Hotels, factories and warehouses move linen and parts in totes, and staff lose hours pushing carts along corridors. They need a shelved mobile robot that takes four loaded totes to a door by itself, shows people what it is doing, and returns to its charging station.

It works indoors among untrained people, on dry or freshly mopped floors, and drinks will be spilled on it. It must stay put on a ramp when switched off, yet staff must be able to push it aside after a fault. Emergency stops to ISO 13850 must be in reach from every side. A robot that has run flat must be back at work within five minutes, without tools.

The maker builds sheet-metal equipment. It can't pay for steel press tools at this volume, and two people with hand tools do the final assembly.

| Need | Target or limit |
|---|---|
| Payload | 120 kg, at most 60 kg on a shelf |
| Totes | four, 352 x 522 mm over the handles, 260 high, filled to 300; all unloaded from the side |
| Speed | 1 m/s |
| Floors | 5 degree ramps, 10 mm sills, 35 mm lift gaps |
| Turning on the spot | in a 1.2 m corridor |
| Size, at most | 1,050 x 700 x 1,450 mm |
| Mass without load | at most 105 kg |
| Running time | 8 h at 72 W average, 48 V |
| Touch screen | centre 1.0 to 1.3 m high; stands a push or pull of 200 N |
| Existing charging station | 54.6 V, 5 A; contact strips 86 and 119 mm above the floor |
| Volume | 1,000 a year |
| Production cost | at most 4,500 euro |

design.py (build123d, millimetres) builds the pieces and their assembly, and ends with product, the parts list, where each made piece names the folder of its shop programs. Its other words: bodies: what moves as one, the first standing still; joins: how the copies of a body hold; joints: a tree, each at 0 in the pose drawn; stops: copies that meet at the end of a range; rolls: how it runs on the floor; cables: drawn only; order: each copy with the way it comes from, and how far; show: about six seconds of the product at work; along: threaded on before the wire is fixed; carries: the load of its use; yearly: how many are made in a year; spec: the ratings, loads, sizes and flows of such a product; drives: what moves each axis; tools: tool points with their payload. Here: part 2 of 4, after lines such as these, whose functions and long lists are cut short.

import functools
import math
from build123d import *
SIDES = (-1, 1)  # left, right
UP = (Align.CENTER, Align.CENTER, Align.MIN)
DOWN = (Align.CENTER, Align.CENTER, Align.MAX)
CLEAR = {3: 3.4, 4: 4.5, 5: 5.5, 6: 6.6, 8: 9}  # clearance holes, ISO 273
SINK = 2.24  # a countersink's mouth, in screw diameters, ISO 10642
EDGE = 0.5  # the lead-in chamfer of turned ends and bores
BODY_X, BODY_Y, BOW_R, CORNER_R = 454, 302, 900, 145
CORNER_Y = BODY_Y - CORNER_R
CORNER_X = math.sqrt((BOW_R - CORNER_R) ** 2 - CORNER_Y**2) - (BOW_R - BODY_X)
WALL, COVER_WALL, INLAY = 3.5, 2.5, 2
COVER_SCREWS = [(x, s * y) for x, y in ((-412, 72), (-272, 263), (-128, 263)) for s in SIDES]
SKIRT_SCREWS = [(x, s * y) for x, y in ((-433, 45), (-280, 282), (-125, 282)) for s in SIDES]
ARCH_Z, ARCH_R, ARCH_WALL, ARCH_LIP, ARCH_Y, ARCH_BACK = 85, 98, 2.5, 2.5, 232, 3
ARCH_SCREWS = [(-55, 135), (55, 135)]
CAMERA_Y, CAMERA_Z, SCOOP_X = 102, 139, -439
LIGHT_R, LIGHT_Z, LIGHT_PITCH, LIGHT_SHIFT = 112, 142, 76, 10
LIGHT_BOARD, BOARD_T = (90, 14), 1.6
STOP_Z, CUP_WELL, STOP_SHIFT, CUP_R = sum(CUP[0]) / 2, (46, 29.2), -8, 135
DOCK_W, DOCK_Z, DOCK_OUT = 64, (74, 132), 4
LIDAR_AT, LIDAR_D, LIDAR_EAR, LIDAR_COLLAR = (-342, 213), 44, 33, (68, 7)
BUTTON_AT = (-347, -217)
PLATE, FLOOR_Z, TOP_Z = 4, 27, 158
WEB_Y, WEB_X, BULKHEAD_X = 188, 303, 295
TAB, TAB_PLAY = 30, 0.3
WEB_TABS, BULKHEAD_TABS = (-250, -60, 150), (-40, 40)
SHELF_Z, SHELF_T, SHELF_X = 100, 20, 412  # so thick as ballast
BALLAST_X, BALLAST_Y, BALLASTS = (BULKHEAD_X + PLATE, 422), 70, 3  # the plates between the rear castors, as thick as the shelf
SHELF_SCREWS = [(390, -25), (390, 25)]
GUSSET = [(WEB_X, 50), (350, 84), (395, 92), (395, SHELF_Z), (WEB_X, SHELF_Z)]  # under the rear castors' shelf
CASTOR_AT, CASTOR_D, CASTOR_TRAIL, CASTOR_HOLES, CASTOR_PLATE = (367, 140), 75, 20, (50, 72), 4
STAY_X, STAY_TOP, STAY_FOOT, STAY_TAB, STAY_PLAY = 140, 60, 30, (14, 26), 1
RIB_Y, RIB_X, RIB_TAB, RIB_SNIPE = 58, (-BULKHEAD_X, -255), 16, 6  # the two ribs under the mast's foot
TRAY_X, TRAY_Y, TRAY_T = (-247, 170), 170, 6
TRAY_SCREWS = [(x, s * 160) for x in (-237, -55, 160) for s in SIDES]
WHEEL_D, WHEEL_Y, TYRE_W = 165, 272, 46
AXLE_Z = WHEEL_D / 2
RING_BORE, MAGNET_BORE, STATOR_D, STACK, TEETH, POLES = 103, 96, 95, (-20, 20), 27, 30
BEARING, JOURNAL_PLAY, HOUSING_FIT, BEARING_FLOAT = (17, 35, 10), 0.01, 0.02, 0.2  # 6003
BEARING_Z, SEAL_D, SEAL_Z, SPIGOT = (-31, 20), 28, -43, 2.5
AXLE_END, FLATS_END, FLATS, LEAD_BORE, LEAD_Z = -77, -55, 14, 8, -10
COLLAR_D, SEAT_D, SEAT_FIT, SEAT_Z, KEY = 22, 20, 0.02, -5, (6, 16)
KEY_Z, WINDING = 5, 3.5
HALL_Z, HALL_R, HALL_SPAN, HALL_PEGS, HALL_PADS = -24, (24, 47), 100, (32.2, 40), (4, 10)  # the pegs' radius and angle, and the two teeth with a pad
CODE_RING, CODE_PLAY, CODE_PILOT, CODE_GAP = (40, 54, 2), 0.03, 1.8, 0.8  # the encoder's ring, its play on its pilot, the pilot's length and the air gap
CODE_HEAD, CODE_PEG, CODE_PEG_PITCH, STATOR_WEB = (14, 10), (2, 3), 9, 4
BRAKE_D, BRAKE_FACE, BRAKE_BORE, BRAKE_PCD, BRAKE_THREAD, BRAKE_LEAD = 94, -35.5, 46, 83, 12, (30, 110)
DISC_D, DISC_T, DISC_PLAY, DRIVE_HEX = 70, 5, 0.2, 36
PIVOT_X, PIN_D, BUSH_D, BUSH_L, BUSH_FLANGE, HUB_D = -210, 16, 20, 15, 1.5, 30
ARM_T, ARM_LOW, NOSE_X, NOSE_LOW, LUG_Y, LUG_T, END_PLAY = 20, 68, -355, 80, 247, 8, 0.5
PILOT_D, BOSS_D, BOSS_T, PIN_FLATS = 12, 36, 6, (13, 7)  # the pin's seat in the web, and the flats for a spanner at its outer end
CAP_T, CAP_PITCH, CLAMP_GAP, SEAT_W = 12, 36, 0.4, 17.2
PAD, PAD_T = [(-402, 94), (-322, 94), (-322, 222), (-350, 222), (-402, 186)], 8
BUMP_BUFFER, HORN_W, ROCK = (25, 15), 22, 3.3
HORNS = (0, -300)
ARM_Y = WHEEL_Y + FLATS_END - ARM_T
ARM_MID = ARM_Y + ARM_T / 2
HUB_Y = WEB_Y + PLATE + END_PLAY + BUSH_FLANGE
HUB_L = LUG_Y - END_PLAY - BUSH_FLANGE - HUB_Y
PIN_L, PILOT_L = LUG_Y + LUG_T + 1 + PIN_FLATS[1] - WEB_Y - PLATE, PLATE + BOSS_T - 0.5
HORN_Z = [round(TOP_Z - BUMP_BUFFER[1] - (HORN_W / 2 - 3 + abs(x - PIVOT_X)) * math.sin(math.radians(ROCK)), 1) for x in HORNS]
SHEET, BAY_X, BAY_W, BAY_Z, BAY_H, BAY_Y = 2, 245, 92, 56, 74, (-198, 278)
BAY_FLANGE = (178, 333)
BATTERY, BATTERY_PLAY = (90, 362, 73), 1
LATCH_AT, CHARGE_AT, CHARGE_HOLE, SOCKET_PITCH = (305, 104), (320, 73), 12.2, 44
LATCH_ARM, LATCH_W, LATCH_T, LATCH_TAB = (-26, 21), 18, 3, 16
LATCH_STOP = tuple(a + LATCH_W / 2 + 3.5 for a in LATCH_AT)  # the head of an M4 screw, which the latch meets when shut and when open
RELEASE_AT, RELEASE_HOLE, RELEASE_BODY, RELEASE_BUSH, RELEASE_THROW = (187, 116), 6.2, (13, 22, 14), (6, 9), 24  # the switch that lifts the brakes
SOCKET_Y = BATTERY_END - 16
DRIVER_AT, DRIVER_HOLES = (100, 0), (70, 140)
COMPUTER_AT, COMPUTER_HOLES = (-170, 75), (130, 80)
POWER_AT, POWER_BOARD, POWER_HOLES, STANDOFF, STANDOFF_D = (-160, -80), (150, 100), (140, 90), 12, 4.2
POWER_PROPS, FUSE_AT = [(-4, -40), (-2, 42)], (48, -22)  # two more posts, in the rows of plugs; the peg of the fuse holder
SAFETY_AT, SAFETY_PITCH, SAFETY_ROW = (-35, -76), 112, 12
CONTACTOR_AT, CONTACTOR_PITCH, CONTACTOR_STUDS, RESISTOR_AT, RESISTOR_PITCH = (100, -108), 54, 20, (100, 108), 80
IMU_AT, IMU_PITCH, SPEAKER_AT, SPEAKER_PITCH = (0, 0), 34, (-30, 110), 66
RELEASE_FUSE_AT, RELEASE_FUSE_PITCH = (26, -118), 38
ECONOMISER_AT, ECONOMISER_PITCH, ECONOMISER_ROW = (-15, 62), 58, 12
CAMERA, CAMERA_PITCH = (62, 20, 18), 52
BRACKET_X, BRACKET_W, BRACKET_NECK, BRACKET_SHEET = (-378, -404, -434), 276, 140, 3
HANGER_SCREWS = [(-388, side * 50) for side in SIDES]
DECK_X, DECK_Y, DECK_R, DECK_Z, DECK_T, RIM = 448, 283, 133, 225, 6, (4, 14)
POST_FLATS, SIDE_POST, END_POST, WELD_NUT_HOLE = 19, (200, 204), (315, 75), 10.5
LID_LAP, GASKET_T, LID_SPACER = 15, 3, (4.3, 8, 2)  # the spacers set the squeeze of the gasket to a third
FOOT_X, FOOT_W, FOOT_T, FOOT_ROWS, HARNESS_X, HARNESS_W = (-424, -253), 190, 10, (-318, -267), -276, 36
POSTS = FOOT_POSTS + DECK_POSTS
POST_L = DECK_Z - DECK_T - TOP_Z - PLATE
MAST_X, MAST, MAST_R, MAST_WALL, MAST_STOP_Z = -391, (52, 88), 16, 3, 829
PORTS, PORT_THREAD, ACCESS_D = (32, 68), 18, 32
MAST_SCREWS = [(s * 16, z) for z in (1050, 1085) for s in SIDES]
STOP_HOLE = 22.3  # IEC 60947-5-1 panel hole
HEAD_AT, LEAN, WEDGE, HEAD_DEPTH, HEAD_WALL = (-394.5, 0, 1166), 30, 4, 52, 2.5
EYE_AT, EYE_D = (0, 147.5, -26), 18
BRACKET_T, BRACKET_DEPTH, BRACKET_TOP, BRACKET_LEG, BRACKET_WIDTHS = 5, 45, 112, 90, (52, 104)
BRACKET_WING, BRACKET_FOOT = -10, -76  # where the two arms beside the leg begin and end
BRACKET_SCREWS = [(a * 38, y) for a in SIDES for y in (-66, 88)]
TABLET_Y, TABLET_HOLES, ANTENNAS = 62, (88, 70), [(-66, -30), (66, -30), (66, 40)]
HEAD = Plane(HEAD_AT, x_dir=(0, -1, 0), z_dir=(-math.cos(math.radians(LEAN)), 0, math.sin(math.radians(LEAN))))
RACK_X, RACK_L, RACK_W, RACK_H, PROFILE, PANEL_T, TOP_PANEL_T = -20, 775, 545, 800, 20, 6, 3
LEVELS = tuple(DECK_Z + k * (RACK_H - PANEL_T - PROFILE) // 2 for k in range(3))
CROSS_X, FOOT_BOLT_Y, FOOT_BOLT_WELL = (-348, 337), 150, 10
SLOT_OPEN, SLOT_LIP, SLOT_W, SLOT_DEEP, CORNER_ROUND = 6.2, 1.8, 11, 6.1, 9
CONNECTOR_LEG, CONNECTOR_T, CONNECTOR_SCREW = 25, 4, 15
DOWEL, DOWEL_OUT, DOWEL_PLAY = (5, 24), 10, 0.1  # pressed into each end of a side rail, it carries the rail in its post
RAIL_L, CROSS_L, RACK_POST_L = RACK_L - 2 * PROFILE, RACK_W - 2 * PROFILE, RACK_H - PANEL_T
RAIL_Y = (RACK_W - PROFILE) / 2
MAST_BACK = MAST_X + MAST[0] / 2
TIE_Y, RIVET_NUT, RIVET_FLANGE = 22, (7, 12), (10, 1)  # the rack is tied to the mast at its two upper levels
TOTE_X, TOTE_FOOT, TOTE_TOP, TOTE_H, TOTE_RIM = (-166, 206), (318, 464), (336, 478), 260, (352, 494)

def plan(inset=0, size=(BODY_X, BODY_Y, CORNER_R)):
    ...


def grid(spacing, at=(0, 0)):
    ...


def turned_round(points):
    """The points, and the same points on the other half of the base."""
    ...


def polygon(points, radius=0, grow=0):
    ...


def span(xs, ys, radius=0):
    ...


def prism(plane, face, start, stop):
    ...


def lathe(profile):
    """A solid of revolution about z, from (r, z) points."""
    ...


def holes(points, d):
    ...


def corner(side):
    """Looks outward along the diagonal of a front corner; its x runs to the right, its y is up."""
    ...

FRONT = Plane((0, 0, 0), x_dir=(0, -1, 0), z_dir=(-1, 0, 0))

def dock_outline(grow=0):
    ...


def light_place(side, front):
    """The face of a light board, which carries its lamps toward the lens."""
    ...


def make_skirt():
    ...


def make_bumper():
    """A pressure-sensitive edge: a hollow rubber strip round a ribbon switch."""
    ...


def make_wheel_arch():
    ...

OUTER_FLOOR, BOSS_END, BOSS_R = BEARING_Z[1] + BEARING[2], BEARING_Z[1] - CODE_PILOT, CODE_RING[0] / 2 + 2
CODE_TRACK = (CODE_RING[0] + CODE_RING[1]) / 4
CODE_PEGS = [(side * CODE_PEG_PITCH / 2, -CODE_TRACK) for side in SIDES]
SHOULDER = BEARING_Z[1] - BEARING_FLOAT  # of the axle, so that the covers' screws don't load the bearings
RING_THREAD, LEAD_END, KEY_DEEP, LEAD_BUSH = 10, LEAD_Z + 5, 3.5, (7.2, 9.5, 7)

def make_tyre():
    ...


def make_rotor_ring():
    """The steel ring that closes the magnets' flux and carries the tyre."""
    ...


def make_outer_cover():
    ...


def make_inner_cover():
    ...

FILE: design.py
def axle_profile():
    """(r, z) from the clamped end. The two journals are g6, on which the standing inner rings of the 6003 bearings slide; the stator is pressed on and keyed."""
    journal, end = (BEARING[0] - JOURNAL_PLAY) / 2, OUTER_FLOOR
    collar, seat, stator = BEARING_Z[0] + BEARING[2], SHOULDER, (SEAT_D + SEAT_FIT) / 2
    return [(journal - 0.8, AXLE_END), (journal, AXLE_END + 0.8), (journal, collar), (COLLAR_D / 2, collar), (COLLAR_D / 2, SEAT_Z), (stator, SEAT_Z),
            (stator, seat - 0.4), (stator - 0.4, seat), (journal, seat), (journal, end - 0.5), (journal - 0.5, end)]


def make_axle():
    with BuildPart() as part:
        profile = axle_profile()
        add(lathe([(0, profile[0][1]), *profile, (0, profile[-1][1])]))
        with Locations(*[(0, side * (FLATS / 2 + 2), AXLE_END) for side in SIDES]):
            Box(20, 4, FLATS_END - AXLE_END, align=UP, mode=Mode.SUBTRACT)
        with Locations((0, 0, AXLE_END)):
            Cylinder(LEAD_BORE / 2, LEAD_END - AXLE_END, align=UP, mode=Mode.SUBTRACT)
        with Locations(Plane((0, 0, LEAD_Z), z_dir=(0, 1, 0))):
            Cylinder(LEAD_BORE / 2, COLLAR_D, align=UP, mode=Mode.SUBTRACT)
        with BuildSketch(Plane.XZ.offset(SEAT_D / 2 - KEY_DEEP)):  # keyway for a DIN 6885 key
            with Locations((0, KEY_Z)):
                SlotOverall(KEY[1], KEY[0], rotation=90)
        extrude(amount=5, mode=Mode.SUBTRACT)
    return part.part


def make_lead_bush():
    """Keeps the motor's leads off the edges of the axle's bore."""
    bore, flange, length = LEAD_BUSH
    with BuildPart() as part:
        add(lathe([(bore / 2, -length), (LEAD_BORE / 2, -length), (LEAD_BORE / 2, 0), (flange / 2, 0), (flange / 2, 1), (bore / 2 + EDGE, 1), (bore / 2, 1 - EDGE)]))
    return part.part


def make_key():
    with BuildPart() as part:
        with BuildSketch(Plane.XZ.offset(SEAT_D / 2 - KEY_DEEP)):
            with Locations((0, KEY_Z)):
                SlotOverall(KEY[1], KEY[0], rotation=90)
        extrude(amount=KEY[0])
    return part.part


def polar(r, angle):
    """A point of the motor's plane, at an angle from the middle of the Hall board."""
    return Vector(0, r).rotate(Axis.Z, angle)


HALL_HOLES = [polar(HALL_PEGS[0], side * HALL_PEGS[1]) for side in SIDES]


@functools.cache
def make_stator():
    """The stack on its carrier. Two pegs and two pads of its moulded insulator seat the Hall board, clear of the end turns; two holes in its web place the encoder's head."""
    with BuildPart() as part:
        with BuildSketch(Plane.XY.offset(STACK[0])):
            Circle(35)
            with PolarLocations(40, TEETH):
                Rectangle(12, 4)
            with PolarLocations(STATOR_D / 2 - 1, TEETH):
                Rectangle(3, 8.5)
            Circle(STATOR_D / 2, mode=Mode.INTERSECT)
            Circle(30, mode=Mode.SUBTRACT)
        extrude(amount=STACK[1] - STACK[0])
        with BuildSketch():
            Circle(30)
            with PolarLocations(23, 3, 90):
                Circle(6, mode=Mode.SUBTRACT)
            holes(CODE_PEGS, CODE_PEG[0] + CODE_PLAY)
        extrude(amount=STATOR_WEB)
        with Locations((0, 0, SEAT_Z)):
            Cylinder(16, 20, align=UP)
        Cylinder(SEAT_D / 2, 60, mode=Mode.SUBTRACT)
        with Locations((0, -SEAT_D / 2)):
            Box(KEY[0], 5.6, 60, mode=Mode.SUBTRACT)
        with BuildSketch(Plane.XY.offset(HALL_Z)):
            with Locations(*HALL_HOLES):
                Circle(2)
            with Locations(*[Rot(0, 0, 360 * tooth / TEETH) * Pos(HALL_R[1] - 1, 0) for tooth in HALL_PADS]):
                Rectangle(1.8, 5)
        extrude(amount=STACK[0] - HALL_Z)
        with Locations(*[point + Vector(0, 0, HALL_Z) for point in HALL_HOLES]):
            Cylinder(1, BOARD_T, align=DOWN)
    return part.part


def make_winding():
    with BuildPart() as part:
        with BuildSketch(Plane.YZ.offset(35.5)):
            with Locations((0, sum(STACK) / 2)):
                RectangleRounded(7.8, STACK[1] - STACK[0] + 2 * WINDING, 3)
                Rectangle(4, STACK[1] - STACK[0], mode=Mode.SUBTRACT)
        coil = extrude(amount=9, mode=Mode.PRIVATE)
        with PolarLocations(0, TEETH):
            add(coil)
        low = STACK[0] - WINDING
        add(lathe([(34.5, low), (37, low), (37, low + 2), (34.5, low + 2)]))
    return part.part


def make_magnet_ring():
    with BuildPart() as part:
        with BuildSketch(Plane.XY.offset(HALL_Z)):  # it reaches past the stack, to the Hall latches
            Circle(RING_BORE / 2 - 0.03)
            Circle(MAGNET_BORE / 2, mode=Mode.SUBTRACT)
            with PolarLocations(MAGNET_BORE / 2, POLES):
                Rectangle(5.5, 0.8, mode=Mode.SUBTRACT)
        extrude(amount=STACK[1] - HALL_Z)
    return part.part


def hall_outline():
    with BuildSketch(mode=Mode.PRIVATE) as sketch:
        Circle(HALL_R[1])
        Circle(HALL_R[0], mode=Mode.SUBTRACT)
        reach = 60 * math.tan(math.radians(HALL_SPAN / 2))
        Polygon((0, 0), (reach, 60), (-reach, 60), align=None, mode=Mode.INTERSECT)
        holes(HALL_HOLES, 2.2)
    return sketch.face()


def make_hall_board():
    with BuildPart() as part:
        extrude(hall_outline(), BOARD_T)
    return part.part


def ring(inner, outer, low, high):
    with BuildPart() as part:
        with BuildSketch(Plane.XY.offset(low)):
            Circle(outer / 2)
            Circle(inner / 2, mode=Mode.SUBTRACT)
        extrude(amount=high - low)
    return part.part


def make_encoder_ring():
    bore, outside, thick = CODE_RING
    with BuildPart() as part:
        add(ring(bore, outside, BEARING_Z[1] - thick, BEARING_Z[1]))
        chamfer(part.edges().filter_by(GeomType.CIRCLE).group_by(Axis.Z)[-1].sort_by(SortBy.RADIUS)[0], EDGE)
    return part.part


def make_encoder_head():
    with BuildPart() as part:
        with Locations((0, -CODE_TRACK, STATOR_WEB)):
            Box(*CODE_HEAD, BEARING_Z[1] - CODE_RING[2] - CODE_GAP - STATOR_WEB, align=UP)
        with Locations(*[(x, y, STATOR_WEB) for x, y in CODE_PEGS]):
            Cylinder(CODE_PEG[0] / 2, CODE_PEG[1], align=DOWN)
        chamfer(part.edges().group_by(Axis.Z)[0], 0.3)
    return part.part


def bearing_ring(inner, outer):
    with BuildPart() as part:
        add(ring(inner, outer, 0, BEARING[2]))
        chamfer(part.edges().filter_by(GeomType.CIRCLE), 0.3)
    return part.part


def make_bearing_inner():
    return bearing_ring(BEARING[0], 22.8)


def make_bearing_outer():
    return bearing_ring(22.9, BEARING[1])


def make_shaft_seal():
    with BuildPart() as part:
        add(lathe([(BEARING[0] / 2, 3), (BEARING[0] / 2, 4), (10.5, 1.5), (12.5, 1.5), (12.5, 6), (SEAL_D / 2, 6), (SEAL_D / 2, 0), (10, 0)]))
    return part.part


BRAKE_HOLES = [Vector(BRAKE_PCD / 2, 0).rotate(Axis.Z, 120 * k) for k in range(3)]  # the brake's own x is up


def make_brake_body():
    """Coil, springs, armature and end plate of the brake, round the room of its disc."""
    with BuildPart() as part:
        add(ring(BRAKE_BORE, BRAKE_D, FLATS_END, BRAKE_FACE))
        chamfer(part.edges().filter_by(GeomType.CIRCLE), EDGE)
        add(ring(BRAKE_BORE, DISC_D + 2, SEAL_Z + 1 - DISC_PLAY, SEAL_Z + 1 + DISC_T + DISC_PLAY), mode=Mode.SUBTRACT)
        with Locations(*[point + Vector(0, 0, FLATS_END) for point in BRAKE_HOLES]):
            Cylinder(2, BRAKE_THREAD, align=UP, mode=Mode.SUBTRACT)
    return part.part


def make_brake_disc():
    with BuildPart() as part:
        with BuildSketch(Plane.XY.offset(SEAL_Z + 1)):
            Circle(DISC_D / 2)
            RegularPolygon((DRIVE_HEX + DISC_PLAY) / 2, 6, major_radius=False, mode=Mode.SUBTRACT)
        extrude(amount=DISC_T)
    return part.part


# ---------------------------------------------------------------- chassis


FLOOR_TOP, DECK_UNDER = FLOOR_Z + PLATE, DECK_Z - DECK_T
LUG_W, LUG_TAB = 36, 20
BUMPS_AT = [(x, side * ARM_MID) for side in SIDES for x in HORNS]
STAYS = [Pos(x, y) * Rot(0, 0, turn) for turn, places in ((90, [(a * STAY_X, -BODY_Y) for a in SIDES]), (-90, [(a * STAY_X, BODY_Y) for a in SIDES]), (0, [(-BODY_X, 0)]), (180, [(BODY_X, 0)]))
         for x, y in places]  # on the skin, x pointing inward
SOCKET_SCREWS = [(BAY_X + side * SOCKET_PITCH / 2, SOCKET_Y) for side in SIDES]
LIDAR_SCREWS = turned_round([(LIDAR_AT[0] + s * LIDAR_EAR / math.sqrt(2), LIDAR_AT[1] + s * LIDAR_EAR / math.sqrt(2)) for s in SIDES])
CASTOR_SCREWS = [point for side in SIDES for point in grid(CASTOR_HOLES, (CASTOR_AT[0], side * CASTOR_AT[1]))]
FLOOR_THREADS = {4: TRAY_SCREWS + turned_round(SKIRT_SCREWS)}
TOP_THREADS = {3: LIDAR_SCREWS, 4: turned_round(COVER_SCREWS), 6: BUMPS_AT}
WEB_THREADS = {4: ARCH_SCREWS}
SHELF_THREADS = {4: SHELF_SCREWS, 6: CASTOR_SCREWS}
PAD_THREADS = {6: grid(CASTOR_HOLES, (-CASTOR_AT[0], CASTOR_AT[1]))}
SAFETY_HOLES = [(0, side * SAFETY_PITCH / 2) for side in SIDES]
TWO_SCREWS = ((IMU_AT, IMU_PITCH), (SPEAKER_AT, SPEAKER_PITCH), (CONTACTOR_AT, CONTACTOR_PITCH), (RESISTOR_AT, RESISTOR_PITCH), (RELEASE_FUSE_AT, RELEASE_FUSE_PITCH),
              (ECONOMISER_AT, ECONOMISER_PITCH))
TRAY_THREADS = {4: grid(DRIVER_HOLES, DRIVER_AT) + grid(COMPUTER_HOLES, COMPUTER_AT) + [(x + s * pitch / 2, y) for (x, y), pitch in TWO_SCREWS for s in SIDES]
                + [(SAFETY_AT[0] + x, SAFETY_AT[1] + y) for x, y in SAFETY_HOLES]}
POWER_POSTS = [(POWER_AT[0] + x, POWER_AT[1] + y) for x, y in grid(POWER_HOLES) + POWER_PROPS]
CAMERA_SCREWS = [(SCOOP_X + 3 + CAMERA[1] / 2, a * CAMERA_Y + b * CAMERA_PITCH / 2) for a in SIDES for b in SIDES]


def threads(sizes):
    for size, points in sizes.items():
        holes(points, size)


def tab_slots():
    """The slots in floor and top plate that locate webs, bulkheads, ribs and lugs for welding."""
    wide = PLATE + TAB_PLAY
    with BuildSketch(mode=Mode.PRIVATE) as sketch:
        for side in SIDES:
            with Locations(*[(x, side * (WEB_Y + PLATE / 2)) for x in WEB_TABS]):
                Rectangle(TAB + TAB_PLAY, wide)
            with Locations(*[(side * (BULKHEAD_X + PLATE / 2), y) for y in BULKHEAD_TABS]):
                Rectangle(wide, TAB + TAB_PLAY)
            with Locations((sum(RIB_X) / 2, side * RIB_Y)):
                Rectangle(RIB_TAB + TAB_PLAY, wide)
            with Locations((PIVOT_X, side * (LUG_Y + LUG_T / 2))):
                Rectangle(LUG_TAB + TAB_PLAY, LUG_T + TAB_PLAY)
    return sketch.sketch


def tabs(places, width):
    with Locations(*[(x, (FLOOR_TOP + TOP_Z) / 2) for x in places]):
        Rectangle(width, TOP_Z - FLOOR_TOP + 2 * PLATE - 1)


def make_floor_plate():
    with BuildPart() as part:
        with BuildSketch():
            add(plan(9))
            add(span((TRAY_X[0] + 7, TRAY_X[1] - 25), (25 - TRAY_Y, TRAY_Y - 25), 20), mode=Mode.SUBTRACT)
            for side in SIDES:
                with Locations((0, side * (ARCH_Y + 58))):
                    RectangleRounded(2 * ARCH_R - 16, 120, 6, mode=Mode.SUBTRACT)
                with Locations((0, side * (ARM_Y + 30))):
                    RectangleRounded(BRAKE_D - 20, 60, 6, mode=Mode.SUBTRACT)
                with Locations(*[(end * (CASTOR_AT[0] + 33), side * CASTOR_AT[1]) for end in SIDES]):
                    RectangleRounded(200, 132, 30, mode=Mode.SUBTRACT)
            add(tab_slots(), mode=Mode.SUBTRACT)
            with Locations(*[place * Pos(sum(STAY_TAB) / 2, 0) for place in STAYS]):
                Rectangle(STAY_TAB[1] - STAY_TAB[0] + TAB_PLAY, PLATE + TAB_PLAY, mode=Mode.SUBTRACT)
            holes(SOCKET_SCREWS, 12)
            threads(FLOOR_THREADS)
        extrude(amount=PLATE)
    return part.part


def make_top_plate():
    with BuildPart() as part:
        with BuildSketch():
            add(plan(28.5))
            add(span((TRAY_X[0] - 6, TRAY_X[1] + 6), (-TRAY_Y - 6, TRAY_Y + 6), 12), mode=Mode.SUBTRACT)
            add(span((HARNESS_X - 13, TRAY_X[0] + 6), (-HARNESS_W / 2, HARNESS_W / 2), 6), mode=Mode.SUBTRACT)
            with Locations(*[(0, side * (ARCH_Y + 29)) for side in SIDES]):
                RectangleRounded(134, 60, 4, mode=Mode.SUBTRACT)
            add(tab_slots(), mode=Mode.SUBTRACT)
            holes(POSTS, WELD_NUT_HOLE)
            holes(turned_round([LIDAR_AT]), LIDAR_D + 6)
            holes([BUTTON_AT], 32)
            holes(SHELF_SCREWS, 14)
            holes(HANGER_SCREWS, CLEAR[4] + 0.5)
            threads(TOP_THREADS)
        extrude(amount=PLATE)
    return part.part


def make_web():
    with BuildPart() as part:
        with BuildSketch():
            add(polygon([(-WEB_X, FLOOR_TOP), (WEB_X, FLOOR_TOP), *GUSSET, (WEB_X, TOP_Z), (-WEB_X, TOP_Z)]))
            tabs(WEB_TABS, TAB)
            add(span((BAY_X - BAY_W / 2 - SHEET - 0.2, BAY_X + BAY_W / 2 + SHEET + 0.2), (BAY_Z, BAY_Z + BAY_H + 3)), mode=Mode.SUBTRACT)
            for xs, zs in (((-160, -104), (90, 144)), ((-46, 46), (52, 132)), ((112, 168), (52, 128))):  # for the leads, and for the brake's screws
                add(span(xs, zs, 14), mode=Mode.SUBTRACT)
            holes([(PIVOT_X, AXLE_Z)], PILOT_D)
            threads(WEB_THREADS)
        extrude(amount=PLATE)
    return part.part


def make_bulkhead():
    """Shut up to well above the castors, so that their spray stays outside. Leads and air pass at the top."""
    with BuildPart() as part:
        with BuildSketch():
            add(span((-WEB_Y, WEB_Y), (FLOOR_TOP, TOP_Z)))
            tabs(BULKHEAD_TABS, TAB)
            with Locations(*[(y, 136) for y in (-122, 0, 122)]):
                RectangleRounded(84, 26, 10, mode=Mode.SUBTRACT)
        extrude(amount=PLATE)
    return part.part


def make_mast_rib():
    """Stands behind the front bulkhead, and leads the couple of the mast's posts into floor and top plate. Two corners are cut off for the bulkhead's welds."""
    (front, back), snipe = RIB_X, RIB_SNIPE
    with BuildPart() as part:
        with BuildSketch():
            add(polygon([(front, FLOOR_TOP + snipe), (front + snipe, FLOOR_TOP), (back, FLOOR_TOP), (back, TOP_Z), (front + snipe, TOP_Z), (front, TOP_Z - snipe)]))
            tabs([sum(RIB_X) / 2], RIB_TAB)
        extrude(amount=PLATE)
    return part.part


def make_pivot_lug():
    """Its bore and the pilot's seat in web and boss are reamed H7 in line, after welding."""
    with BuildPart() as part:
        with BuildSketch():
            add(span((-LUG_W / 2, LUG_W / 2), (FLOOR_TOP, TOP_Z)))
            tabs([0], LUG_TAB)
            holes([(0, AXLE_Z)], PIN_D)
        extrude(amount=LUG_T)
    return part.part


def make_pivot_boss():
    """Welded on the web's inner side, it lengthens the seat of the pin's pilot."""
    with BuildPart() as part:
        with BuildSketch():
            Circle(BOSS_D / 2)
            holes([(0, 0)], PILOT_D)
        extrude(amount=BOSS_T)
    return part.part


def make_shell_stay():
    """Stands just behind the seam of skirt and shell, and takes a knock there into the floor plate."""
    nose, (near, far) = WALL + STAY_PLAY, STAY_TAB
    with BuildPart() as part:
        with BuildSketch():
            add(polygon([(nose, FLOOR_TOP), (STAY_FOOT, FLOOR_TOP), (STAY_FOOT, FLOOR_TOP + 6), (nose + 8, STAY_TOP), (nose, STAY_TOP)], 1))
            add(span((near, far), (FLOOR_Z + 0.5, FLOOR_TOP)))
        extrude(amount=PLATE)
    return part.part


def make_castor_shelf():
    root, wide = BULKHEAD_X + PLATE, WEB_Y + PLATE + 6
    half = [(root, WEB_Y - 0.2), (WEB_X + 0.2, WEB_Y - 0.2), (WEB_X + 0.2, wide), (SHELF_X - 14, wide), (SHELF_X, wide - 24)]
    with BuildPart() as part:
        with BuildSketch():
            add(polygon([*half, *[(x, -y) for x, y in reversed(half)]]))
            threads(SHELF_THREADS)
        extrude(amount=SHELF_T)
    return part.part


def make_ballast_plate():
    """A stack of these lies between the rear castors, and holds them down when someone pulls at the head."""
    with BuildPart() as part:
        with BuildSketch():
            add(span(BALLAST_X, (-BALLAST_Y, BALLAST_Y)))
        extrude(amount=SHELF_T)
    return part.part


def make_tray():
    with BuildPart() as part:
        with BuildSketch():
            add(span(TRAY_X, (-TRAY_Y, TRAY_Y), 10))
            holes(TRAY_SCREWS, CLEAR[4] + 0.5)
            holes(POWER_POSTS, STANDOFF_D)
            threads(TRAY_THREADS)
            with Locations(SPEAKER_AT):  # the speaker sounds downward
                with GridLocations(12, 0, 4, 1):
                    SlotOverall(32, 6, rotation=90, mode=Mode.SUBTRACT)
        extrude(amount=TRAY_T)
    return part.part


def folded(plane, line, thickness, width):
    """A strip bent to a line of points, which is its left face; the inside radius is one thickness."""
    with BuildPart(mode=Mode.PRIVATE) as part:
        points = [Vector(p) for p in line]
        ways = [(b - a).normalized() for a, b in zip(points, points[1:])]
        rights = [Vector(w.Y, -w.X) for w in ways]
        mitres = [rights[0], *[(a + b) / (1 + a.dot(b)) for a, b in zip(rights, rights[1:])], rights[-1]]
        others = [p + m * thickness for p, m in zip(points, mitres)]
        with BuildSketch(plane) as sketch:
            add(polygon([(p.X, p.Y) for p in points + others[::-1]]))
            for k in range(1, len(points) - 1):
                left = ways[k - 1].cross(ways[k]).Z > 0
                fillet(sketch.vertices().sort_by_distance(points[k])[0], thickness * (1 if left else 2))
                fillet(sketch.vertices().sort_by_distance(others[k])[0], thickness * (2 if left else 1))
        extrude(amount=width / 2, both=True)
    return part.part

BAY_EAR = (BAY_Z + 9, BAY_Z + BAY_H)  # the height of the two flanges at the mouth


def make_battery_bay():
    left, right, floor = BAY_X - BAY_W / 2, BAY_X + BAY_W / 2, BAY_Z + SHEET
    mouth = BAY_Y[1] - 2 * SHEET
    with BuildPart() as part:
        end = mouth - SHEET
        add(folded(Plane.XZ.offset(-(BAY_Y[0] + end) / 2), [(left, BAY_EAR[1]), (left, floor), (right, floor), (right, BAY_EAR[1])], SHEET, end - BAY_Y[0]))
        level = Plane.XY.offset(sum(BAY_EAR) / 2)
        add(folded(level, [(BAY_FLANGE[0], BAY_Y[1]), (left, BAY_Y[1]), (left, end)], SHEET, BAY_EAR[1] - BAY_EAR[0]))
        add(folded(level, [(right, end), (right, BAY_Y[1]), (BAY_FLANGE[1], BAY_Y[1])], SHEET, BAY_EAR[1] - BAY_EAR[0]))
        with BuildSketch(Plane.XY.offset(BAY_Z)):
            with Locations(*SOCKET_SCREWS):
                Circle(CLEAR[4] / 2)
        extrude(amount=SHEET, mode=Mode.SUBTRACT)
        with BuildSketch(Plane.XZ.offset(-BAY_Y[1])):
            with Locations(LATCH_AT):
                Circle(CLEAR[5] / 2)
            with Locations(LATCH_STOP):
                Circle(CLEAR[4] / 2)
            with Locations(CHARGE_AT):
                Circle(CHARGE_HOLE / 2)
            with Locations(RELEASE_AT):
                Circle(RELEASE_HOLE / 2)
        extrude(amount=SHEET, mode=Mode.SUBTRACT)
    return part.part


def make_battery_latch():
    tip, bend = LATCH_ARM[0] + LATCH_W / 2, LATCH_ARM[1] - LATCH_T
    with BuildPart() as part:
        add(folded(Plane.XZ, [(tip, LATCH_T), (bend, LATCH_T), (bend, LATCH_TAB)], LATCH_T, LATCH_W))
        with Locations((tip, 0)):
            Cylinder(LATCH_W / 2, LATCH_T, align=UP)
        Hole(CLEAR[5] / 2)
    return part.part


CAMERA_SEAT = CAMERA_Z - CAMERA[2] / 2
LIP_X = BRACKET_X[2], BRACKET_X[1] - 2 * BRACKET_SHEET  # the wide part, clear of the bend


def make_camera_bracket():
    """Hangs under the top plate, between the front castors."""
    foot, web, lip = BRACKET_X
    with BuildPart() as part:
        add(folded(Plane.XZ, [(lip, CAMERA_SEAT), (web, CAMERA_SEAT), (web, TOP_Z), (foot, TOP_Z)], BRACKET_SHEET, BRACKET_NECK))
        add(prism(Plane.XY, span(LIP_X, (-BRACKET_W / 2, BRACKET_W / 2), 3), CAMERA_SEAT - BRACKET_SHEET, CAMERA_SEAT))
        with BuildSketch(Plane.XY.offset(TOP_Z)):
            with Locations(*HANGER_SCREWS):
                Circle(2)
            with Locations(*CAMERA_SCREWS):
                Circle(1.5)
        extrude(amount=-40, mode=Mode.SUBTRACT)
    return part.part


def bracket_line():
    """The head bracket's back in the head's y and z: its top, the bend, and the foot of the leg in the mast."""
    lean = math.radians(LEAN)
    knee = (MAST_BACK - MAST_WALL - HEAD_AT[0] - BRACKET_DEPTH * math.cos(lean)) / math.sin(lean)
    return [(BRACKET_TOP, -BRACKET_DEPTH), (knee, -BRACKET_DEPTH), (knee - BRACKET_LEG * math.cos(lean), -BRACKET_DEPTH - BRACKET_LEG * math.sin(lean))]


def bracket_plate():
    """The head bracket's flat part. An arm reaches down on each side of the leg, past the bend, and carries the lower half of the head."""
    narrow, wide = BRACKET_WIDTHS
    gap = narrow / 2 + BRACKET_T
    with BuildSketch(mode=Mode.PRIVATE) as sketch:
        add(span((-wide / 2, wide / 2), (BRACKET_FOOT, BRACKET_TOP)))
        add(span((-gap, gap), (BRACKET_FOOT, BRACKET_WING)), mode=Mode.SUBTRACT)
        rows = sketch.vertices().group_by(Axis.Y)
        fillet(rows[0] + rows[-1], 6)
        holes([(side * (narrow + BRACKET_T) / 2, BRACKET_WING) for side in SIDES], BRACKET_T)
    return sketch.face()


def make_head_bracket():
    with BuildPart() as part:
        add(folded(Plane.YZ, bracket_line(), BRACKET_T, BRACKET_WIDTHS[0]))
        add(prism(Plane.XY, bracket_plate(), -BRACKET_DEPTH, BRACKET_T - BRACKET_DEPTH))
        with BuildSketch(Plane.XY.offset(-BRACKET_DEPTH)):
            with Locations(*BRACKET_SCREWS):
                Circle(2)
            with Locations(*grid(TABLET_HOLES, (0, TABLET_Y))):
                Circle(STANDOFF_D / 2)
        extrude(amount=BRACKET_T, mode=Mode.SUBTRACT)
        with Locations(*[HEAD.location.inverse() * Plane((MAST_BACK, y, z), z_dir=(1, 0, 0)).location for y, z in MAST_SCREWS]):
            Cylinder(2.5, 12, align=DOWN, mode=Mode.SUBTRACT)
    return part.part


POST_STUD, POST_THREAD, POST_RELIEF, POST_CORNER, POST_CHAMFER = 14, 22, (3.1, 2.5), 11, 1.8


def deck_post(length, size):
    """A hexagon spacer with an M8 stud below and a tapped hole above. A socket drives it from above."""
    with BuildPart() as part:
        r, edge, (neck, relief) = POST_CORNER, POST_CHAMFER, POST_RELIEF
        stud = [(0, -POST_STUD), (neck, -POST_STUD), (4, 4 - neck - POST_STUD), (4, -relief), (neck, -relief), (neck, 0)]
        add(lathe([*stud, (r - edge, 0), (r, edge), (r, length - edge), (r - edge, length), (0, length)]))
        with BuildSketch(Plane.XY.offset(-POST_STUD)):
            RegularPolygon(POST_FLATS / 2, 6, major_radius=False)
        extrude(amount=POST_STUD + length, mode=Mode.INTERSECT)
        with Locations((0, 0, length)):
            Cylinder(size / 2, POST_THREAD, align=DOWN, mode=Mode.SUBTRACT)
    return part.part


def make_deck_post():
    return deck_post(POST_L, 6)


def make_foot_post():
    return deck_post(POST_L - FOOT_T, 8)


# ---------------------------------------------------------------- suspension


CLAMP_Z = AXLE_Z - FLATS / 2 + CLAMP_GAP
CLAMP_W, CLAMP_THREAD = CAP_PITCH + 16, 16
BRAKE_SCREWS = [(point.Y, AXLE_Z + point.X) for point in BRAKE_HOLES]


def arm_outline():
    """From the nose, along the underside, round the clamp between its two ears for the brake, and back over the two horns."""
    ear, ear_z = (CLAMP_W / 2 + 3, CLAMP_W / 2 + 17), ARM_LOW - 13
    rear, front = ([(x + HORN_W / 2 + 4, SHELF_Z), (x + HORN_W / 2, z), (x - HORN_W / 2, z), (x - HORN_W / 2 - 4, SHELF_Z)] for x, z in zip(HORNS, HORN_Z))
    under = [(NOSE_X, NOSE_LOW), (PIVOT_X, ARM_LOW), (-ear[1] - 12, ARM_LOW), (-ear[1], ear_z), (-ear[0], ear_z), (-ear[0], CLAMP_Z), (ear[0], CLAMP_Z), (ear[0], ear_z), (ear[1], ear_z)]
    over = [(ear[1], AXLE_Z), (ear[0], SHELF_Z + 2), (HORN_W / 2 + 2, SHELF_Z + 12), *rear[1:3], (-HORN_W / 2 - 2, SHELF_Z + 12), (-ear[1], SHELF_Z)]
    with BuildSketch(mode=Mode.PRIVATE) as sketch:
        add(polygon([*under, *over, *front, (NOSE_X, SHELF_Z)], 3))
        with Locations((PIVOT_X, AXLE_Z)):
            Circle(HUB_D / 2 + 10)
    return sketch.face()


def make_swing_arm():
    with BuildPart() as part:
        with BuildSketch():
            add(arm_outline())
            holes([(PIVOT_X, AXLE_Z)], HUB_D)
            holes(BRAKE_SCREWS, CLEAR[4])
            add(span((-SEAT_W / 2, SEAT_W / 2), (AXLE_Z - FLATS, AXLE_Z + FLATS / 2), 3), mode=Mode.SUBTRACT)
        extrude(amount=ARM_T / 2, both=True)
        with Locations(*[Plane((side * CAP_PITCH / 2, CLAMP_Z, 0), z_dir=(0, 1, 0)) for side in SIDES]):
            Cylinder(3, CLAMP_THREAD, align=UP, mode=Mode.SUBTRACT)
    return part.part


def make_castor_pad():
    """Welded on the arm's nose, it reaches inward over the front castor. One corner is cut off for the stop button."""
    with BuildPart() as part:
        with BuildSketch():
            add(polygon(PAD, 4))
            threads(PAD_THREADS)
        extrude(amount=PAD_T)
    return part.part


def make_axle_cap():
    with BuildPart() as part:
        with BuildSketch():
            RectangleRounded(CLAMP_W, ARM_T - 1, 4)
            holes([(side * CAP_PITCH / 2, 0) for side in SIDES], CLEAR[6])
        extrude(amount=CAP_T)
    return part.part


HUB_SEAT = ARM_Y + ARM_T - HUB_Y  # how far the hub is pressed into the arm


HUB_FIT, HUB_OUTSIDE = 0.05, 34


def make_pivot_hub():
    seat, bore, r = (HUB_D + HUB_FIT) / 2, BUSH_D / 2, HUB_OUTSIDE / 2
    with BuildPart() as part:
        add(lathe([(bore + EDGE, 0), (seat - EDGE, 0), (seat, 3 * EDGE), (seat, HUB_SEAT), (r, HUB_SEAT), (r, HUB_L - EDGE), (r - EDGE, HUB_L), (bore + EDGE, HUB_L), (bore, HUB_L - EDGE), (bore, EDGE)]))
    return part.part


def make_pivot_bush():
    with BuildPart() as part:
        add(lathe([(PIN_D / 2 + 0.02, -BUSH_FLANGE), (13, -BUSH_FLANGE), (13, 0), (BUSH_D / 2, 0), (BUSH_D / 2, BUSH_L), (PIN_D / 2 + 0.02, BUSH_L)]))
    return part.part


PIN_THREAD, PIN_PLAY, PILOT_PLAY, PIN_RELIEF = 20, 0.02, 0.01, (11.5, 1.5)


def pin_profile():
    """(r, z) from the pilot's end; the shoulder is at z = 0. The pilot is ground g6 and the body f6."""
    pilot, r, (neck, relief) = (PILOT_D - PILOT_PLAY) / 2, (PIN_D - PIN_PLAY) / 2, PIN_RELIEF
    return [(pilot - EDGE, -PILOT_L), (pilot, EDGE - PILOT_L), (pilot, -relief), (neck / 2, -relief), (neck / 2, 0), (r - EDGE, 0), (r, EDGE), (r, PIN_L - EDGE), (r - EDGE, PIN_L)]


def make_pivot_pin():
    """The screw draws its shoulder against the web; its outer end is carried by the lug."""
    across, length = PIN_FLATS
    with BuildPart() as part:
        add(lathe([(0, -PILOT_L), *pin_profile(), (0, PIN_L)]))
        with Locations((0, 0, -PILOT_L)):
            Cylinder(4, PIN_THREAD, align=UP, mode=Mode.SUBTRACT)
        with Locations(*[(0, side * (across / 2 + 2), PIN_L) for side in SIDES]):
            Box(PIN_D, 4, length, align=DOWN, mode=Mode.SUBTRACT)
    return part.part


def make_buffer(d, high):
    with BuildPart() as part:
        Cylinder(d / 2, high, align=UP)
        Cylinder(3, 6, align=DOWN)
    return part.part


CASTOR_RACE = SHELF_Z - CASTOR_PLATE - 7


def make_castor_plate():
    with BuildPart() as part:
        with BuildSketch(Plane.XY.offset(SHELF_Z)):
            RectangleRounded(CASTOR_HOLES[0] + 18, CASTOR_HOLES[1] + 18, 8)
            holes(grid(CASTOR_HOLES), CLEAR[6] + 0.4)
        extrude(amount=-CASTOR_PLATE)
        with Locations((0, 0, CASTOR_RACE)):
            Cylinder(27, 7, align=UP)
        with Locations((0, 0, CASTOR_RACE)):
            Cylinder(8, 5, align=DOWN)
        with Locations((0, 0, CASTOR_RACE - 5)):
            Cylinder(12, 2, align=DOWN)
    return part.part


def make_castor_fork():
    axle = (CASTOR_TRAIL, CASTOR_D / 2)
    with BuildPart() as part:
        with Locations((0, 0, CASTOR_RACE - 0.05)):
            Cylinder(26, 11, align=DOWN)
        with BuildSketch(Plane.XZ):
            add(polygon([(-22, CASTOR_RACE - 8), (axle[0] - 11, axle[1] - 5), (axle[0] + 12, axle[1] - 2), (24, CASTOR_RACE - 8)]))
            with Locations(axle):
                Circle(13)
                Circle(6.03, mode=Mode.SUBTRACT)
        extrude(amount=5, both=True)
        with Locations((0, 0, CASTOR_RACE)):
            Cylinder(8.03, 5, align=DOWN, mode=Mode.SUBTRACT)
        with Locations((0, 0, CASTOR_RACE - 4.95)):
            Cylinder(12.05, 2.1, align=DOWN, mode=Mode.SUBTRACT)
    return part.part


def make_castor_wheel():
    r = CASTOR_D / 2
    half = [(6, 5.1), (12, 5.1), (13, 8), (r - 8, 8), (r - 7, 6), (r - 3, 6), (r, 9), (r, 22), (r - 3, 25), (r - 7, 25), (r - 8, 21), (13, 21), (12, 25), (0, 25)]
    with BuildPart() as part:
        add(lathe([*half, *[(x, -z) for x, z in reversed(half)]]))
    return part.part


# ---------------------------------------------------------------- bought electrics and boards


def make_battery():
    """Cased 13S4P pack with its protection board. Its plug is at y = 0, its handle at the other end."""
    wide, long, high = BATTERY
    with BuildPart() as part:
        with BuildSketch(Plane.XZ):
            with Locations((0, high / 2)):
                RectangleRounded(wide, high, 5)
        extrude(amount=-long)
        with Locations((0, -6, 20)):
            Box(28, 12, 18)
        chamfer(part.faces().sort_by(Axis.Y)[0].edges(), 1.5)
        add(prism(Plane.XZ, span((-30, 14), (6, 56), 5), -long, 14 - long), mode=Mode.SUBTRACT)  # room for the fingers behind the handle
        with BuildSketch(Plane.XY.offset(high / 2 - 24)):
            add(span((-36, 20), (long - 6, long + 15), 5))
            add(span((-30, 14), (long, long + 10), 2), mode=Mode.SUBTRACT)
        extrude(amount=12)
    return part.part


def make_battery_socket():
    """Its tall body stops the plug of a pack that is put in upside down."""
    with BuildPart() as part:
        Box(60, 32, 66, align=UP)
        with Locations((0, 10, 20)):
            Box(28.4, 12, 18.4, mode=Mode.SUBTRACT)
        with GridLocations(SOCKET_PITCH, 0, 2, 1):
            Cylinder(2, 9, align=UP, mode=Mode.SUBTRACT)
    return part.part


def make_charge_socket():
    with BuildPart() as part:
        add(lathe([(0, -12), (6, -12), (6, 0), (7.5, 0), (7.5, 6), (4.5, 6), (4.5, -2), (0, -2)]))
    return part.part


def make_charge_nut():
    with BuildPart() as part:
        with BuildSketch():
            RegularPolygon(7.5, 6, major_radius=False)
            Circle(6, mode=Mode.SUBTRACT)
        extrude(amount=3)
    return part.part


RELEASE_PIVOT = RELEASE_BUSH[1] - 4


def make_release_switch():
    """Its shoulder is on z = 0, behind the panel."""
    d, length = RELEASE_BUSH
    with BuildPart() as part:
        Box(*RELEASE_BODY, align=DOWN)
        Cylinder(d / 2, length, align=UP)
        with Locations((0, 0, RELEASE_PIVOT)):
            Sphere(2.05, mode=Mode.SUBTRACT)
            Cone(1.3, 2.3, length - RELEASE_PIVOT, align=UP, mode=Mode.SUBTRACT)
    return part.part


def make_release_lever():
    with BuildPart() as part:
        Sphere(2)
        Cone(1.1, 1.5, 14, align=UP)
        fillet(part.edges().sort_by(Axis.Z)[-1], 1)
    return part.part


DOCK_FACE, DOCK_CONTACTS = BODY_X + DOCK_OUT - 2, (86, 119)


def make_dock_block():
    """Stands on the rear castor shelf; its nose looks through the shell."""
    foot = SHELF_Z + SHELF_T
    with BuildPart() as part:
        add(prism(FRONT, dock_outline(), DOCK_FACE - 18, DOCK_FACE))
        add(prism(Plane.XY, span((18 - DOCK_FACE, -SHELF_X + 6), (-24, 24)), foot, DOCK_Z[1]))
        with BuildSketch(Plane.XY.offset(foot)):
            add(span((-SHELF_X, 8 - SHELF_SCREWS[0][0]), (-34, 34), 4))
            holes([(-x, y) for x, y in SHELF_SCREWS], CLEAR[4])
        extrude(amount=3)
    return part.part


def make_dock_contact():
    with BuildPart() as part:
        with BuildSketch():
            RectangleRounded(DOCK_W - 14, 14, 3)
        extrude(amount=4)
    return part.part


def make_lidar_base():
    with BuildPart() as part:
        Cylinder(LIDAR_D / 2 + 2, 28, align=DOWN)
        with BuildSketch():
            Circle(LIDAR_D / 2 + 2)
            SlotCenterToCenter(2 * LIDAR_EAR, 12)
        extrude(amount=3)
        with Locations(*[(side * LIDAR_EAR, 0, 3) for side in SIDES]):
            CounterSinkHole(CLEAR[3] / 2, SINK * 3 / 2, counter_sink_angle=90)
    return part.part


def make_lidar_window():
    with BuildPart() as part:
        with Locations((0, 0, 3)):
            Cone(LIDAR_D / 2, LIDAR_D / 2 - 2, 42, align=UP)
        fillet(part.edges().sort_by(Axis.Z)[-1], 2)
    return part.part


def make_stereo_camera():
    """Looks along -y; its foot is on z = 0."""
    with BuildPart() as part:
        with BuildSketch():
            RectangleRounded(*CAMERA[:2], 2)
            holes([(side * CAMERA_PITCH / 2, 0) for side in SIDES], CLEAR[3])
        extrude(amount=CAMERA[2])
        with Locations(*[Plane((x, -CAMERA[1] / 2, CAMERA[2] / 2), z_dir=(0, 1, 0)) for x in (-13, 0, 13)]):
            Cylinder(4, 1.5, align=UP, mode=Mode.SUBTRACT)
    return part.part


def make_ceiling_camera():
    with BuildPart() as part:
        add(lathe([(0, -24), (11, -24), (11, -9), (EYE_D / 2 - 0.05, -9), (EYE_D / 2 - 0.05, 0.8), (0, 1.1)]))
    return part.part


def make_stop_body():
    with BuildPart() as part:
        add(lathe([(0, -16), (11, -16), (11, 0), (13, 0), (13, 3), (0, 3)]))
        with Locations((0, 0, -16)):
            Box(15, 15, 20, align=DOWN)
    return part.part


def make_stop_head():
    with BuildPart() as part:
        add(lathe([(0, 3), (11, 3), (11, 8), (14, 11), (14, 17), (12.5, 18.5), (0, 19.5)]))
    return part.part


def make_stop_nut():
    return ring(22, 28, -5, 0)


def make_stop_collar():
    return ring(STOP_HOLE, 37, 0, 1)


def make_access_plug():
    """A snap-in blanking plug for the hole that the stop button's nut is reached through."""
    r = ACCESS_D / 2
    with BuildPart() as part:
        add(lathe([(0, 1.5), (r + 1, 1.5), (r + 2, 0), (r - 0.05, 0), (r - 0.05, -MAST_WALL), (r + 0.4, -MAST_WALL), (r - 0.6, -7), (r - 1.3, -7), (r - 1.3, 0), (0, 0)]))
    return part.part


def make_button_body():
    with BuildPart() as part:
        add(lathe([(0, -34), (8, -34), (8, -14), (9.5, -14), (9.5, 0), (15, 0), (14, 1.5), (7.6, 1.5), (7.6, -3), (0, -3)]))
    return part.part


def make_power_button():
    with BuildPart() as part:
        add(lathe([(0, -3), (7.5, -3), (7.5, 1.7), (0, 2)]))
    return part.part


def make_button_nut():
    return ring(19, 25, -3, 0)


def flanged_case(size, holes_at, flange=3):
    """An electronics case on a flat foot with screw holes."""
    with BuildPart(mode=Mode.PRIVATE) as part:
        with BuildSketch():
            RectangleRounded(max(size[0], 2 * max(x for x, _ in holes_at) + 10), max(size[1], 2 * max(y for _, y in holes_at) + 10), 3)
            holes(holes_at, CLEAR[4])
        extrude(amount=flange)
        Box(*size, align=UP)
    return part.part


DRIVER, COMPUTER, IMU, SPEAKER, ECONOMISER = (97, 124, 34), (116, 110, 46), (22, 24, 12), (52, 44, 26), (36, 30, 18)
SAFETY, CONTACTOR, RESISTOR, RELEASE_FUSE, TERMINAL_H = (45, 98, 46), (40, 40, 48), (66, 46, 26), (26, 16, 24), 10


def make_motor_driver():
    with BuildPart() as part:
        add(flanged_case(DRIVER, grid(DRIVER_HOLES)))
        with Locations((0, 0, DRIVER[2])):
            with GridLocations(9, 0, 9, 1):
                Box(5, DRIVER[1], 8, align=DOWN, mode=Mode.SUBTRACT)
        with Locations(*[(-DRIVER[0] / 2 - 6, y, 15) for y in (-44, -15, 15, 44)]):
            Box(12, 24, 14)
    return part.part


def make_safety_controller():
    with BuildPart() as part:
        add(flanged_case(SAFETY, SAFETY_HOLES))
        with Locations(*[(row * SAFETY_ROW, 0, SAFETY[2]) for row in SIDES]):
            Box(10, SAFETY[1] - 8, TERMINAL_H, align=UP)
    return part.part


def make_contactor():
    with BuildPart() as part:
        add(flanged_case(CONTACTOR, [(side * CONTACTOR_PITCH / 2, 0) for side in SIDES]))
        with Locations(*[(side * CONTACTOR_STUDS / 2, 0, CONTACTOR[2]) for side in SIDES]):
            Cylinder(6, TERMINAL_H, align=UP)
    return part.part


def make_terminal_boot():
    """Covers one of the contactor's studs with its lugs, and closes round the leads. Drawn at its free size: the stud stretches it by 5%."""
    with BuildPart() as part:
        add(lathe([(5.7, 0), (7.5, 0), (7.5, TERMINAL_H + 1), (6.5, TERMINAL_H + 4), (5.5, TERMINAL_H + 4), (5.5, TERMINAL_H), (5.7, TERMINAL_H)]))
    return part.part


def make_release_fuse():
    with BuildPart() as part:
        add(flanged_case(RELEASE_FUSE, [(side * RELEASE_FUSE_PITCH / 2, 0) for side in SIDES]))
        with Locations((0, 0, RELEASE_FUSE[2])):
            Box(19, 5, 8, align=UP)
    return part.part


def make_brake_economiser():
    with BuildPart() as part:
        add(flanged_case(ECONOMISER, [(side * ECONOMISER_PITCH / 2, 0) for side in SIDES]))
        with Locations(*[(row * ECONOMISER_ROW, 0, ECONOMISER[2]) for row in SIDES]):
            Box(10, ECONOMISER[1] - 8, TERMINAL_H, align=UP)
    return part.part


def make_braking_resistor():
    with BuildPart() as part:
        add(flanged_case(RESISTOR, [(side * RESISTOR_PITCH / 2, 0) for side in SIDES]))
        with Locations((0, 0, RESISTOR[2])):
            with GridLocations(0, 7, 1, 6):
                Box(RESISTOR[0], 4, 5, align=DOWN, mode=Mode.SUBTRACT)
    return part.part


def make_computer():
    with BuildPart() as part:
        add(flanged_case(COMPUTER, grid(COMPUTER_HOLES)))
        with Locations((0, 0, COMPUTER[2])):
            with GridLocations(0, 8, 1, 13):
                Box(COMPUTER[0], 5, 10, align=DOWN, mode=Mode.SUBTRACT)
    return part.part


def make_computer_fan():
    with BuildPart() as part:
        with BuildSketch():
            RectangleRounded(60, 60, 5)
            Circle(28, mode=Mode.SUBTRACT)
            Circle(12)
            with PolarLocations(20, 7):
                Rectangle(18, 7, rotation=20)
        extrude(amount=12)
        with BuildSketch(Plane.XY.offset(12)):  # finger guard
            RectangleRounded(60, 60, 5)
            with GridLocations(6, 0, 9, 1):
                Rectangle(4, 52, mode=Mode.SUBTRACT)
        extrude(amount=1.5)
    return part.part


def make_inertial_unit():
    with BuildPart() as part:
        add(flanged_case(IMU, [(side * IMU_PITCH / 2, 0) for side in SIDES]))
    return part.part


def make_speaker():
    with BuildPart() as part:
        add(flanged_case(SPEAKER, [(side * SPEAKER_PITCH / 2, 0) for side in SIDES]))
        Cone(19, 7, 6, align=UP, mode=Mode.SUBTRACT)
    return part.part


def make_head_computer():
    with BuildPart() as part:
        with BuildSketch():
            RectangleRounded(TABLET_HOLES[0] + 10, TABLET_HOLES[1] + 10, 3)
            holes(grid(TABLET_HOLES), 3.2)
        extrude(amount=BOARD_T)
        Box(44, 40, 11, align=UP)
        with Locations((0, -34), (0, 34)):
            Box(66, 10, 9, align=UP)
    return part.part


def make_antenna():
    with BuildPart() as part:
        Box(14, 50, 1, align=UP)
    return part.part


def make_power_board():
    with BuildPart() as part:
        with BuildSketch():
            RectangleRounded(*POWER_BOARD, 3)
            holes(grid(POWER_HOLES) + POWER_PROPS, 3.2)
            holes([FUSE_AT], 2.4)
        extrude(amount=BOARD_T)
    return part.part


def make_light_board():
    with BuildPart() as part:
        with BuildSketch():
            RectangleRounded(*LIGHT_BOARD, 1)
            holes([(side * LIGHT_PITCH / 2, 0) for side in SIDES], 2.7)
        extrude(amount=BOARD_T)
    return part.part


# ---------------------------------------------------------------- fasteners


def screw(d, length, head):
    """head: (r, z) points from the shank up to the top face. The origin is where the head bears; the shank points to -z."""
    top = head[-1][1]
    with BuildPart() as part:
        add(lathe([(0, -length), (0.4 * d, -length), (d / 2, 0.1 * d - length), *head, (0, top)]))
        with BuildSketch(Plane.XY.offset(top)):
            RegularPolygon(0.3 * d, 6, major_radius=False)
        extrude(amount=-0.35 * d, mode=Mode.SUBTRACT)
    return part.part


def make_button_screw(d, length):
    r = {3: 2.85, 4: 3.8, 5: 4.75, 6: 5.25}[d]
    return screw(d, length, [(d / 2, 0), (r, 0), (r, 0.08 * d), (0.9 * r, 0.22 * d), (0.4 * d, 0.55 * d)])


def make_cap_screw(d, length):
    r = {4: 3.5, 5: 4.25, 6: 5, 8: 6.5}[d]
    return screw(d, length, [(d / 2, 0), (r, 0), (r, 0.9 * d), (r - 0.1 * d, d)])


def make_countersunk_screw(d, length):
    return screw(d, length, [(d / 2, -0.62 * d), (SINK * d / 2, 0)])


def make_set_screw(d, length):
    return screw(d, length, [(d / 2, 0)])


def make_tapping_screw(d, length):
    with BuildPart() as part:
        add(lathe([(0, -length), (0.1 * d, -length), (d / 2, 0.8 * d - length), (d / 2, 0), (0.95 * d, 0), (0.95 * d, 0.48 * d), (0.62 * d, 0.83 * d), (0, 0.83 * d)]))
    return part.part


def make_nut(d, flats, high):
    with BuildPart() as part:
        with BuildSketch():
            RegularPolygon(flats / 2, 6, major_radius=False)
            Circle(d / 2, mode=Mode.SUBTRACT)
        extrude(amount=high)
    return part.part


def make_weld_nut():
    with BuildPart() as part:
        add(make_nut(8, 14, 5.6))
        add(ring(8, WELD_NUT_HOLE - 0.1, -0.9, 0))
    return part.part


def make_dowel():
    (d, length), r = DOWEL, DOWEL[0] / 2
    with BuildPart() as part:
        Cylinder(r, length, align=UP)
        chamfer(part.edges().filter_by(GeomType.CIRCLE), d / 10)
    return part.part


def make_rivet_nut():
    (body, length), (flange, high) = RIVET_NUT, RIVET_FLANGE
    with BuildPart() as part:
        add(lathe([(2.5, -length), (body / 2, -length), (body / 2, 0), (flange / 2, 0), (flange / 2, high), (2.7, high), (2.7, -MAST_WALL - 1), (2.5, -MAST_WALL - 1)]))
    return part.part


def make_magnet():
    with BuildPart() as part:
        Cylinder(4, 3, align=UP)
    return part.part


def make_connector():
    """A hidden corner connector for slot 6. One leg lies under z = 0 along x, the other behind x = 0 along z."""
    leg, thick = CONNECTOR_LEG, CONNECTOR_T
    with BuildPart() as part:
        with BuildSketch(Plane.XZ):
            add(polygon([(-thick, -thick), (leg, -thick), (leg, -0.1), (-0.1, -0.1), (-0.1, leg), (-thick, leg)]))
        extrude(amount=SLOT_OPEN / 2 - 0.1, both=True)
        with BuildSketch(Plane.XZ):
            add(span((0.2, leg), (-thick, -SLOT_LIP)))
            add(span((-thick, -SLOT_LIP), (-thick, leg)))
        extrude(amount=4.5, both=True)
        with Locations((CONNECTOR_SCREW, 0, 0), Plane((0, 0, CONNECTOR_SCREW), z_dir=(1, 0, 0))):
            Cylinder(2, thick, align=DOWN, mode=Mode.SUBTRACT)
    return part.part


# ---------------------------------------------------------------- where the copies stand


def at(origin, z=(0, 0, 1), x=None):
    return Plane(origin, x_dir=x, z_dir=z).location


def on(points, z, way=1):
    return [at((x, y, z), (0, 0, way)) for x, y in points]


def upright(x, y, z=0):
    """For a flat piece whose own y is the height; its thickness runs toward -y."""
    return Pos(x, y, z) * Rot(90, 0, 0)


HOME, REAR = Location(), Rot(0, 0, 180)
ENDS = (HOME, REAR)
WHEELS = [Pos(0, side * WHEEL_Y, AXLE_Z) * Rot(-90 * side, 0, 0) for side in SIDES]
BRAKES = [at((0, side * WHEEL_Y, AXLE_Z), (0, side, 0), (0, 0, 1)) for side in SIDES]
PIVOTS = [at((PIVOT_X, side * HUB_Y, AXLE_Z), (0, side, 0)) for side in SIDES]
PIN_SEATS, WASHER_T = [at((PIVOT_X, side * WEB_Y, AXLE_Z), (0, side, 0)) for side in SIDES], 1.6
CASTORS = [(a * CASTOR_AT[0], b * CASTOR_AT[1]) for a in SIDES for b in SIDES]
LIGHTS = [end * light_place(side, end is HOME) for end in ENDS for side in SIDES]
REAR_LENSES = [REAR, REAR * Pos(-CORNER_X, CORNER_Y) * Rot(0, 0, -90) * Pos(CORNER_X, CORNER_Y)]
MAST_STOP = at((MAST_X - MAST[0] / 2, 0, MAST_STOP_Z), (-1, 0, 0), (0, 1, 0))
CORNER_STOPS = [end * corner(-1).location * Pos(STOP_SHIFT, STOP_Z, CUP_R) for end in ENDS]
STOPS = [*CORNER_STOPS, MAST_STOP * Pos(0, 0, 1)]
LIDARS = [end * Pos(*LIDAR_AT, TOP_Z + PLATE) * Rot(0, 0, 45) for end in ENDS]
RELEASE = at((RELEASE_AT[0], BAY_Y[1] - SHEET, RELEASE_AT[1]), (0, 1, 0), (1, 0, 0))
IN_HEAD = HEAD.location
TABLET_Z = STANDOFF - BRACKET_DEPTH
RACK_ENDS = [RACK_X + end * RAIL_L / 2 for end in SIDES]
RACK_CORNERS = [(end, x, side) for end, x in zip(SIDES, RACK_ENDS) for side in SIDES]
SHELVES = [z + PROFILE for z in LEVELS]
TOTES = [Pos(x, 0, z + PANEL_T) for z in SHELVES[:2] for x in reversed(TOTE_X)]


def rail(origin, inward):
    return at(origin, Vector(inward).cross(Vector(0, 0, 1)), inward)


def connectors(level):
    """Four connectors tie the cross rails of a level to its side rails, four more the side rails to the posts."""
    z = LEVELS[level] + PROFILE / 2
    way = -1 if level else 1
    flat = [at((x - end * PROFILE / 2, side * CROSS_L / 2, z), (-end, 0, 0), (0, -side, 0)) for end, x in zip(SIDES, CROSS_X) for side in SIDES]
    standing = [at((x, side * RAIL_Y, z + way * PROFILE / 2), (0, 0, way), (-end, 0, 0)) for end, x, side in RACK_CORNERS]
    return flat + standing


CONNECTORS = [place for level in range(len(LEVELS)) for place in connectors(level)]
CONNECTOR_SCREWS = [at((CONNECTOR_SCREW, 0, 6 - SLOT_DEEP)), at((6 - SLOT_DEEP, 0, CONNECTOR_SCREW), (1, 0, 0))]

if __name__ == "__main__":
    web, bulkhead, lug, stay, skirt, bumper, arch = make_web(), make_bulkhead(), make_pivot_lug(), make_shell_stay(), make_skirt(), make_bumper(), make_wheel_arch()
    arm, pad, axle_cap, hub, bush, pin = make_swing_arm(), make_castor_pad(), make_axle_cap(), make_pivot_hub(), make_pivot_bush(), make_pivot_pin()
    rib, boss, washer, boot, lid_spacer = make_mast_rib(), make_pivot_boss(), ring(8.4, 16, 0, WASHER_T), make_terminal_boot(), ring(*LID_SPACER[:2], 0, LID_SPACER[2])
    bump_buffer, lead_bush, brake, disc, ballast = make_buffer(*BUMP_BUFFER), make_lead_bush(), make_brake_body(), make_brake_disc(), make_ballast_plate()

    tyre, rotor, outer_cover, inner_cover, axle, key, stator, winding = make_tyre(), make_rotor_ring(), make_outer_cover(), make_inner_cover(), make_axle(), make_key(), make_stator(), make_winding()
    magnets, hall, code_ring, code_head, inner_ring, outer_ring, seal = make_magnet_ring(), make_hall_board(), make_encoder_ring(), make_encoder_head(), make_bearing_inner(), make_bearing_outer(), make_shaft_seal()
    castor_plate, castor_fork, castor_wheel = make_castor_plate(), make_castor_fork(), make_castor_wheel()
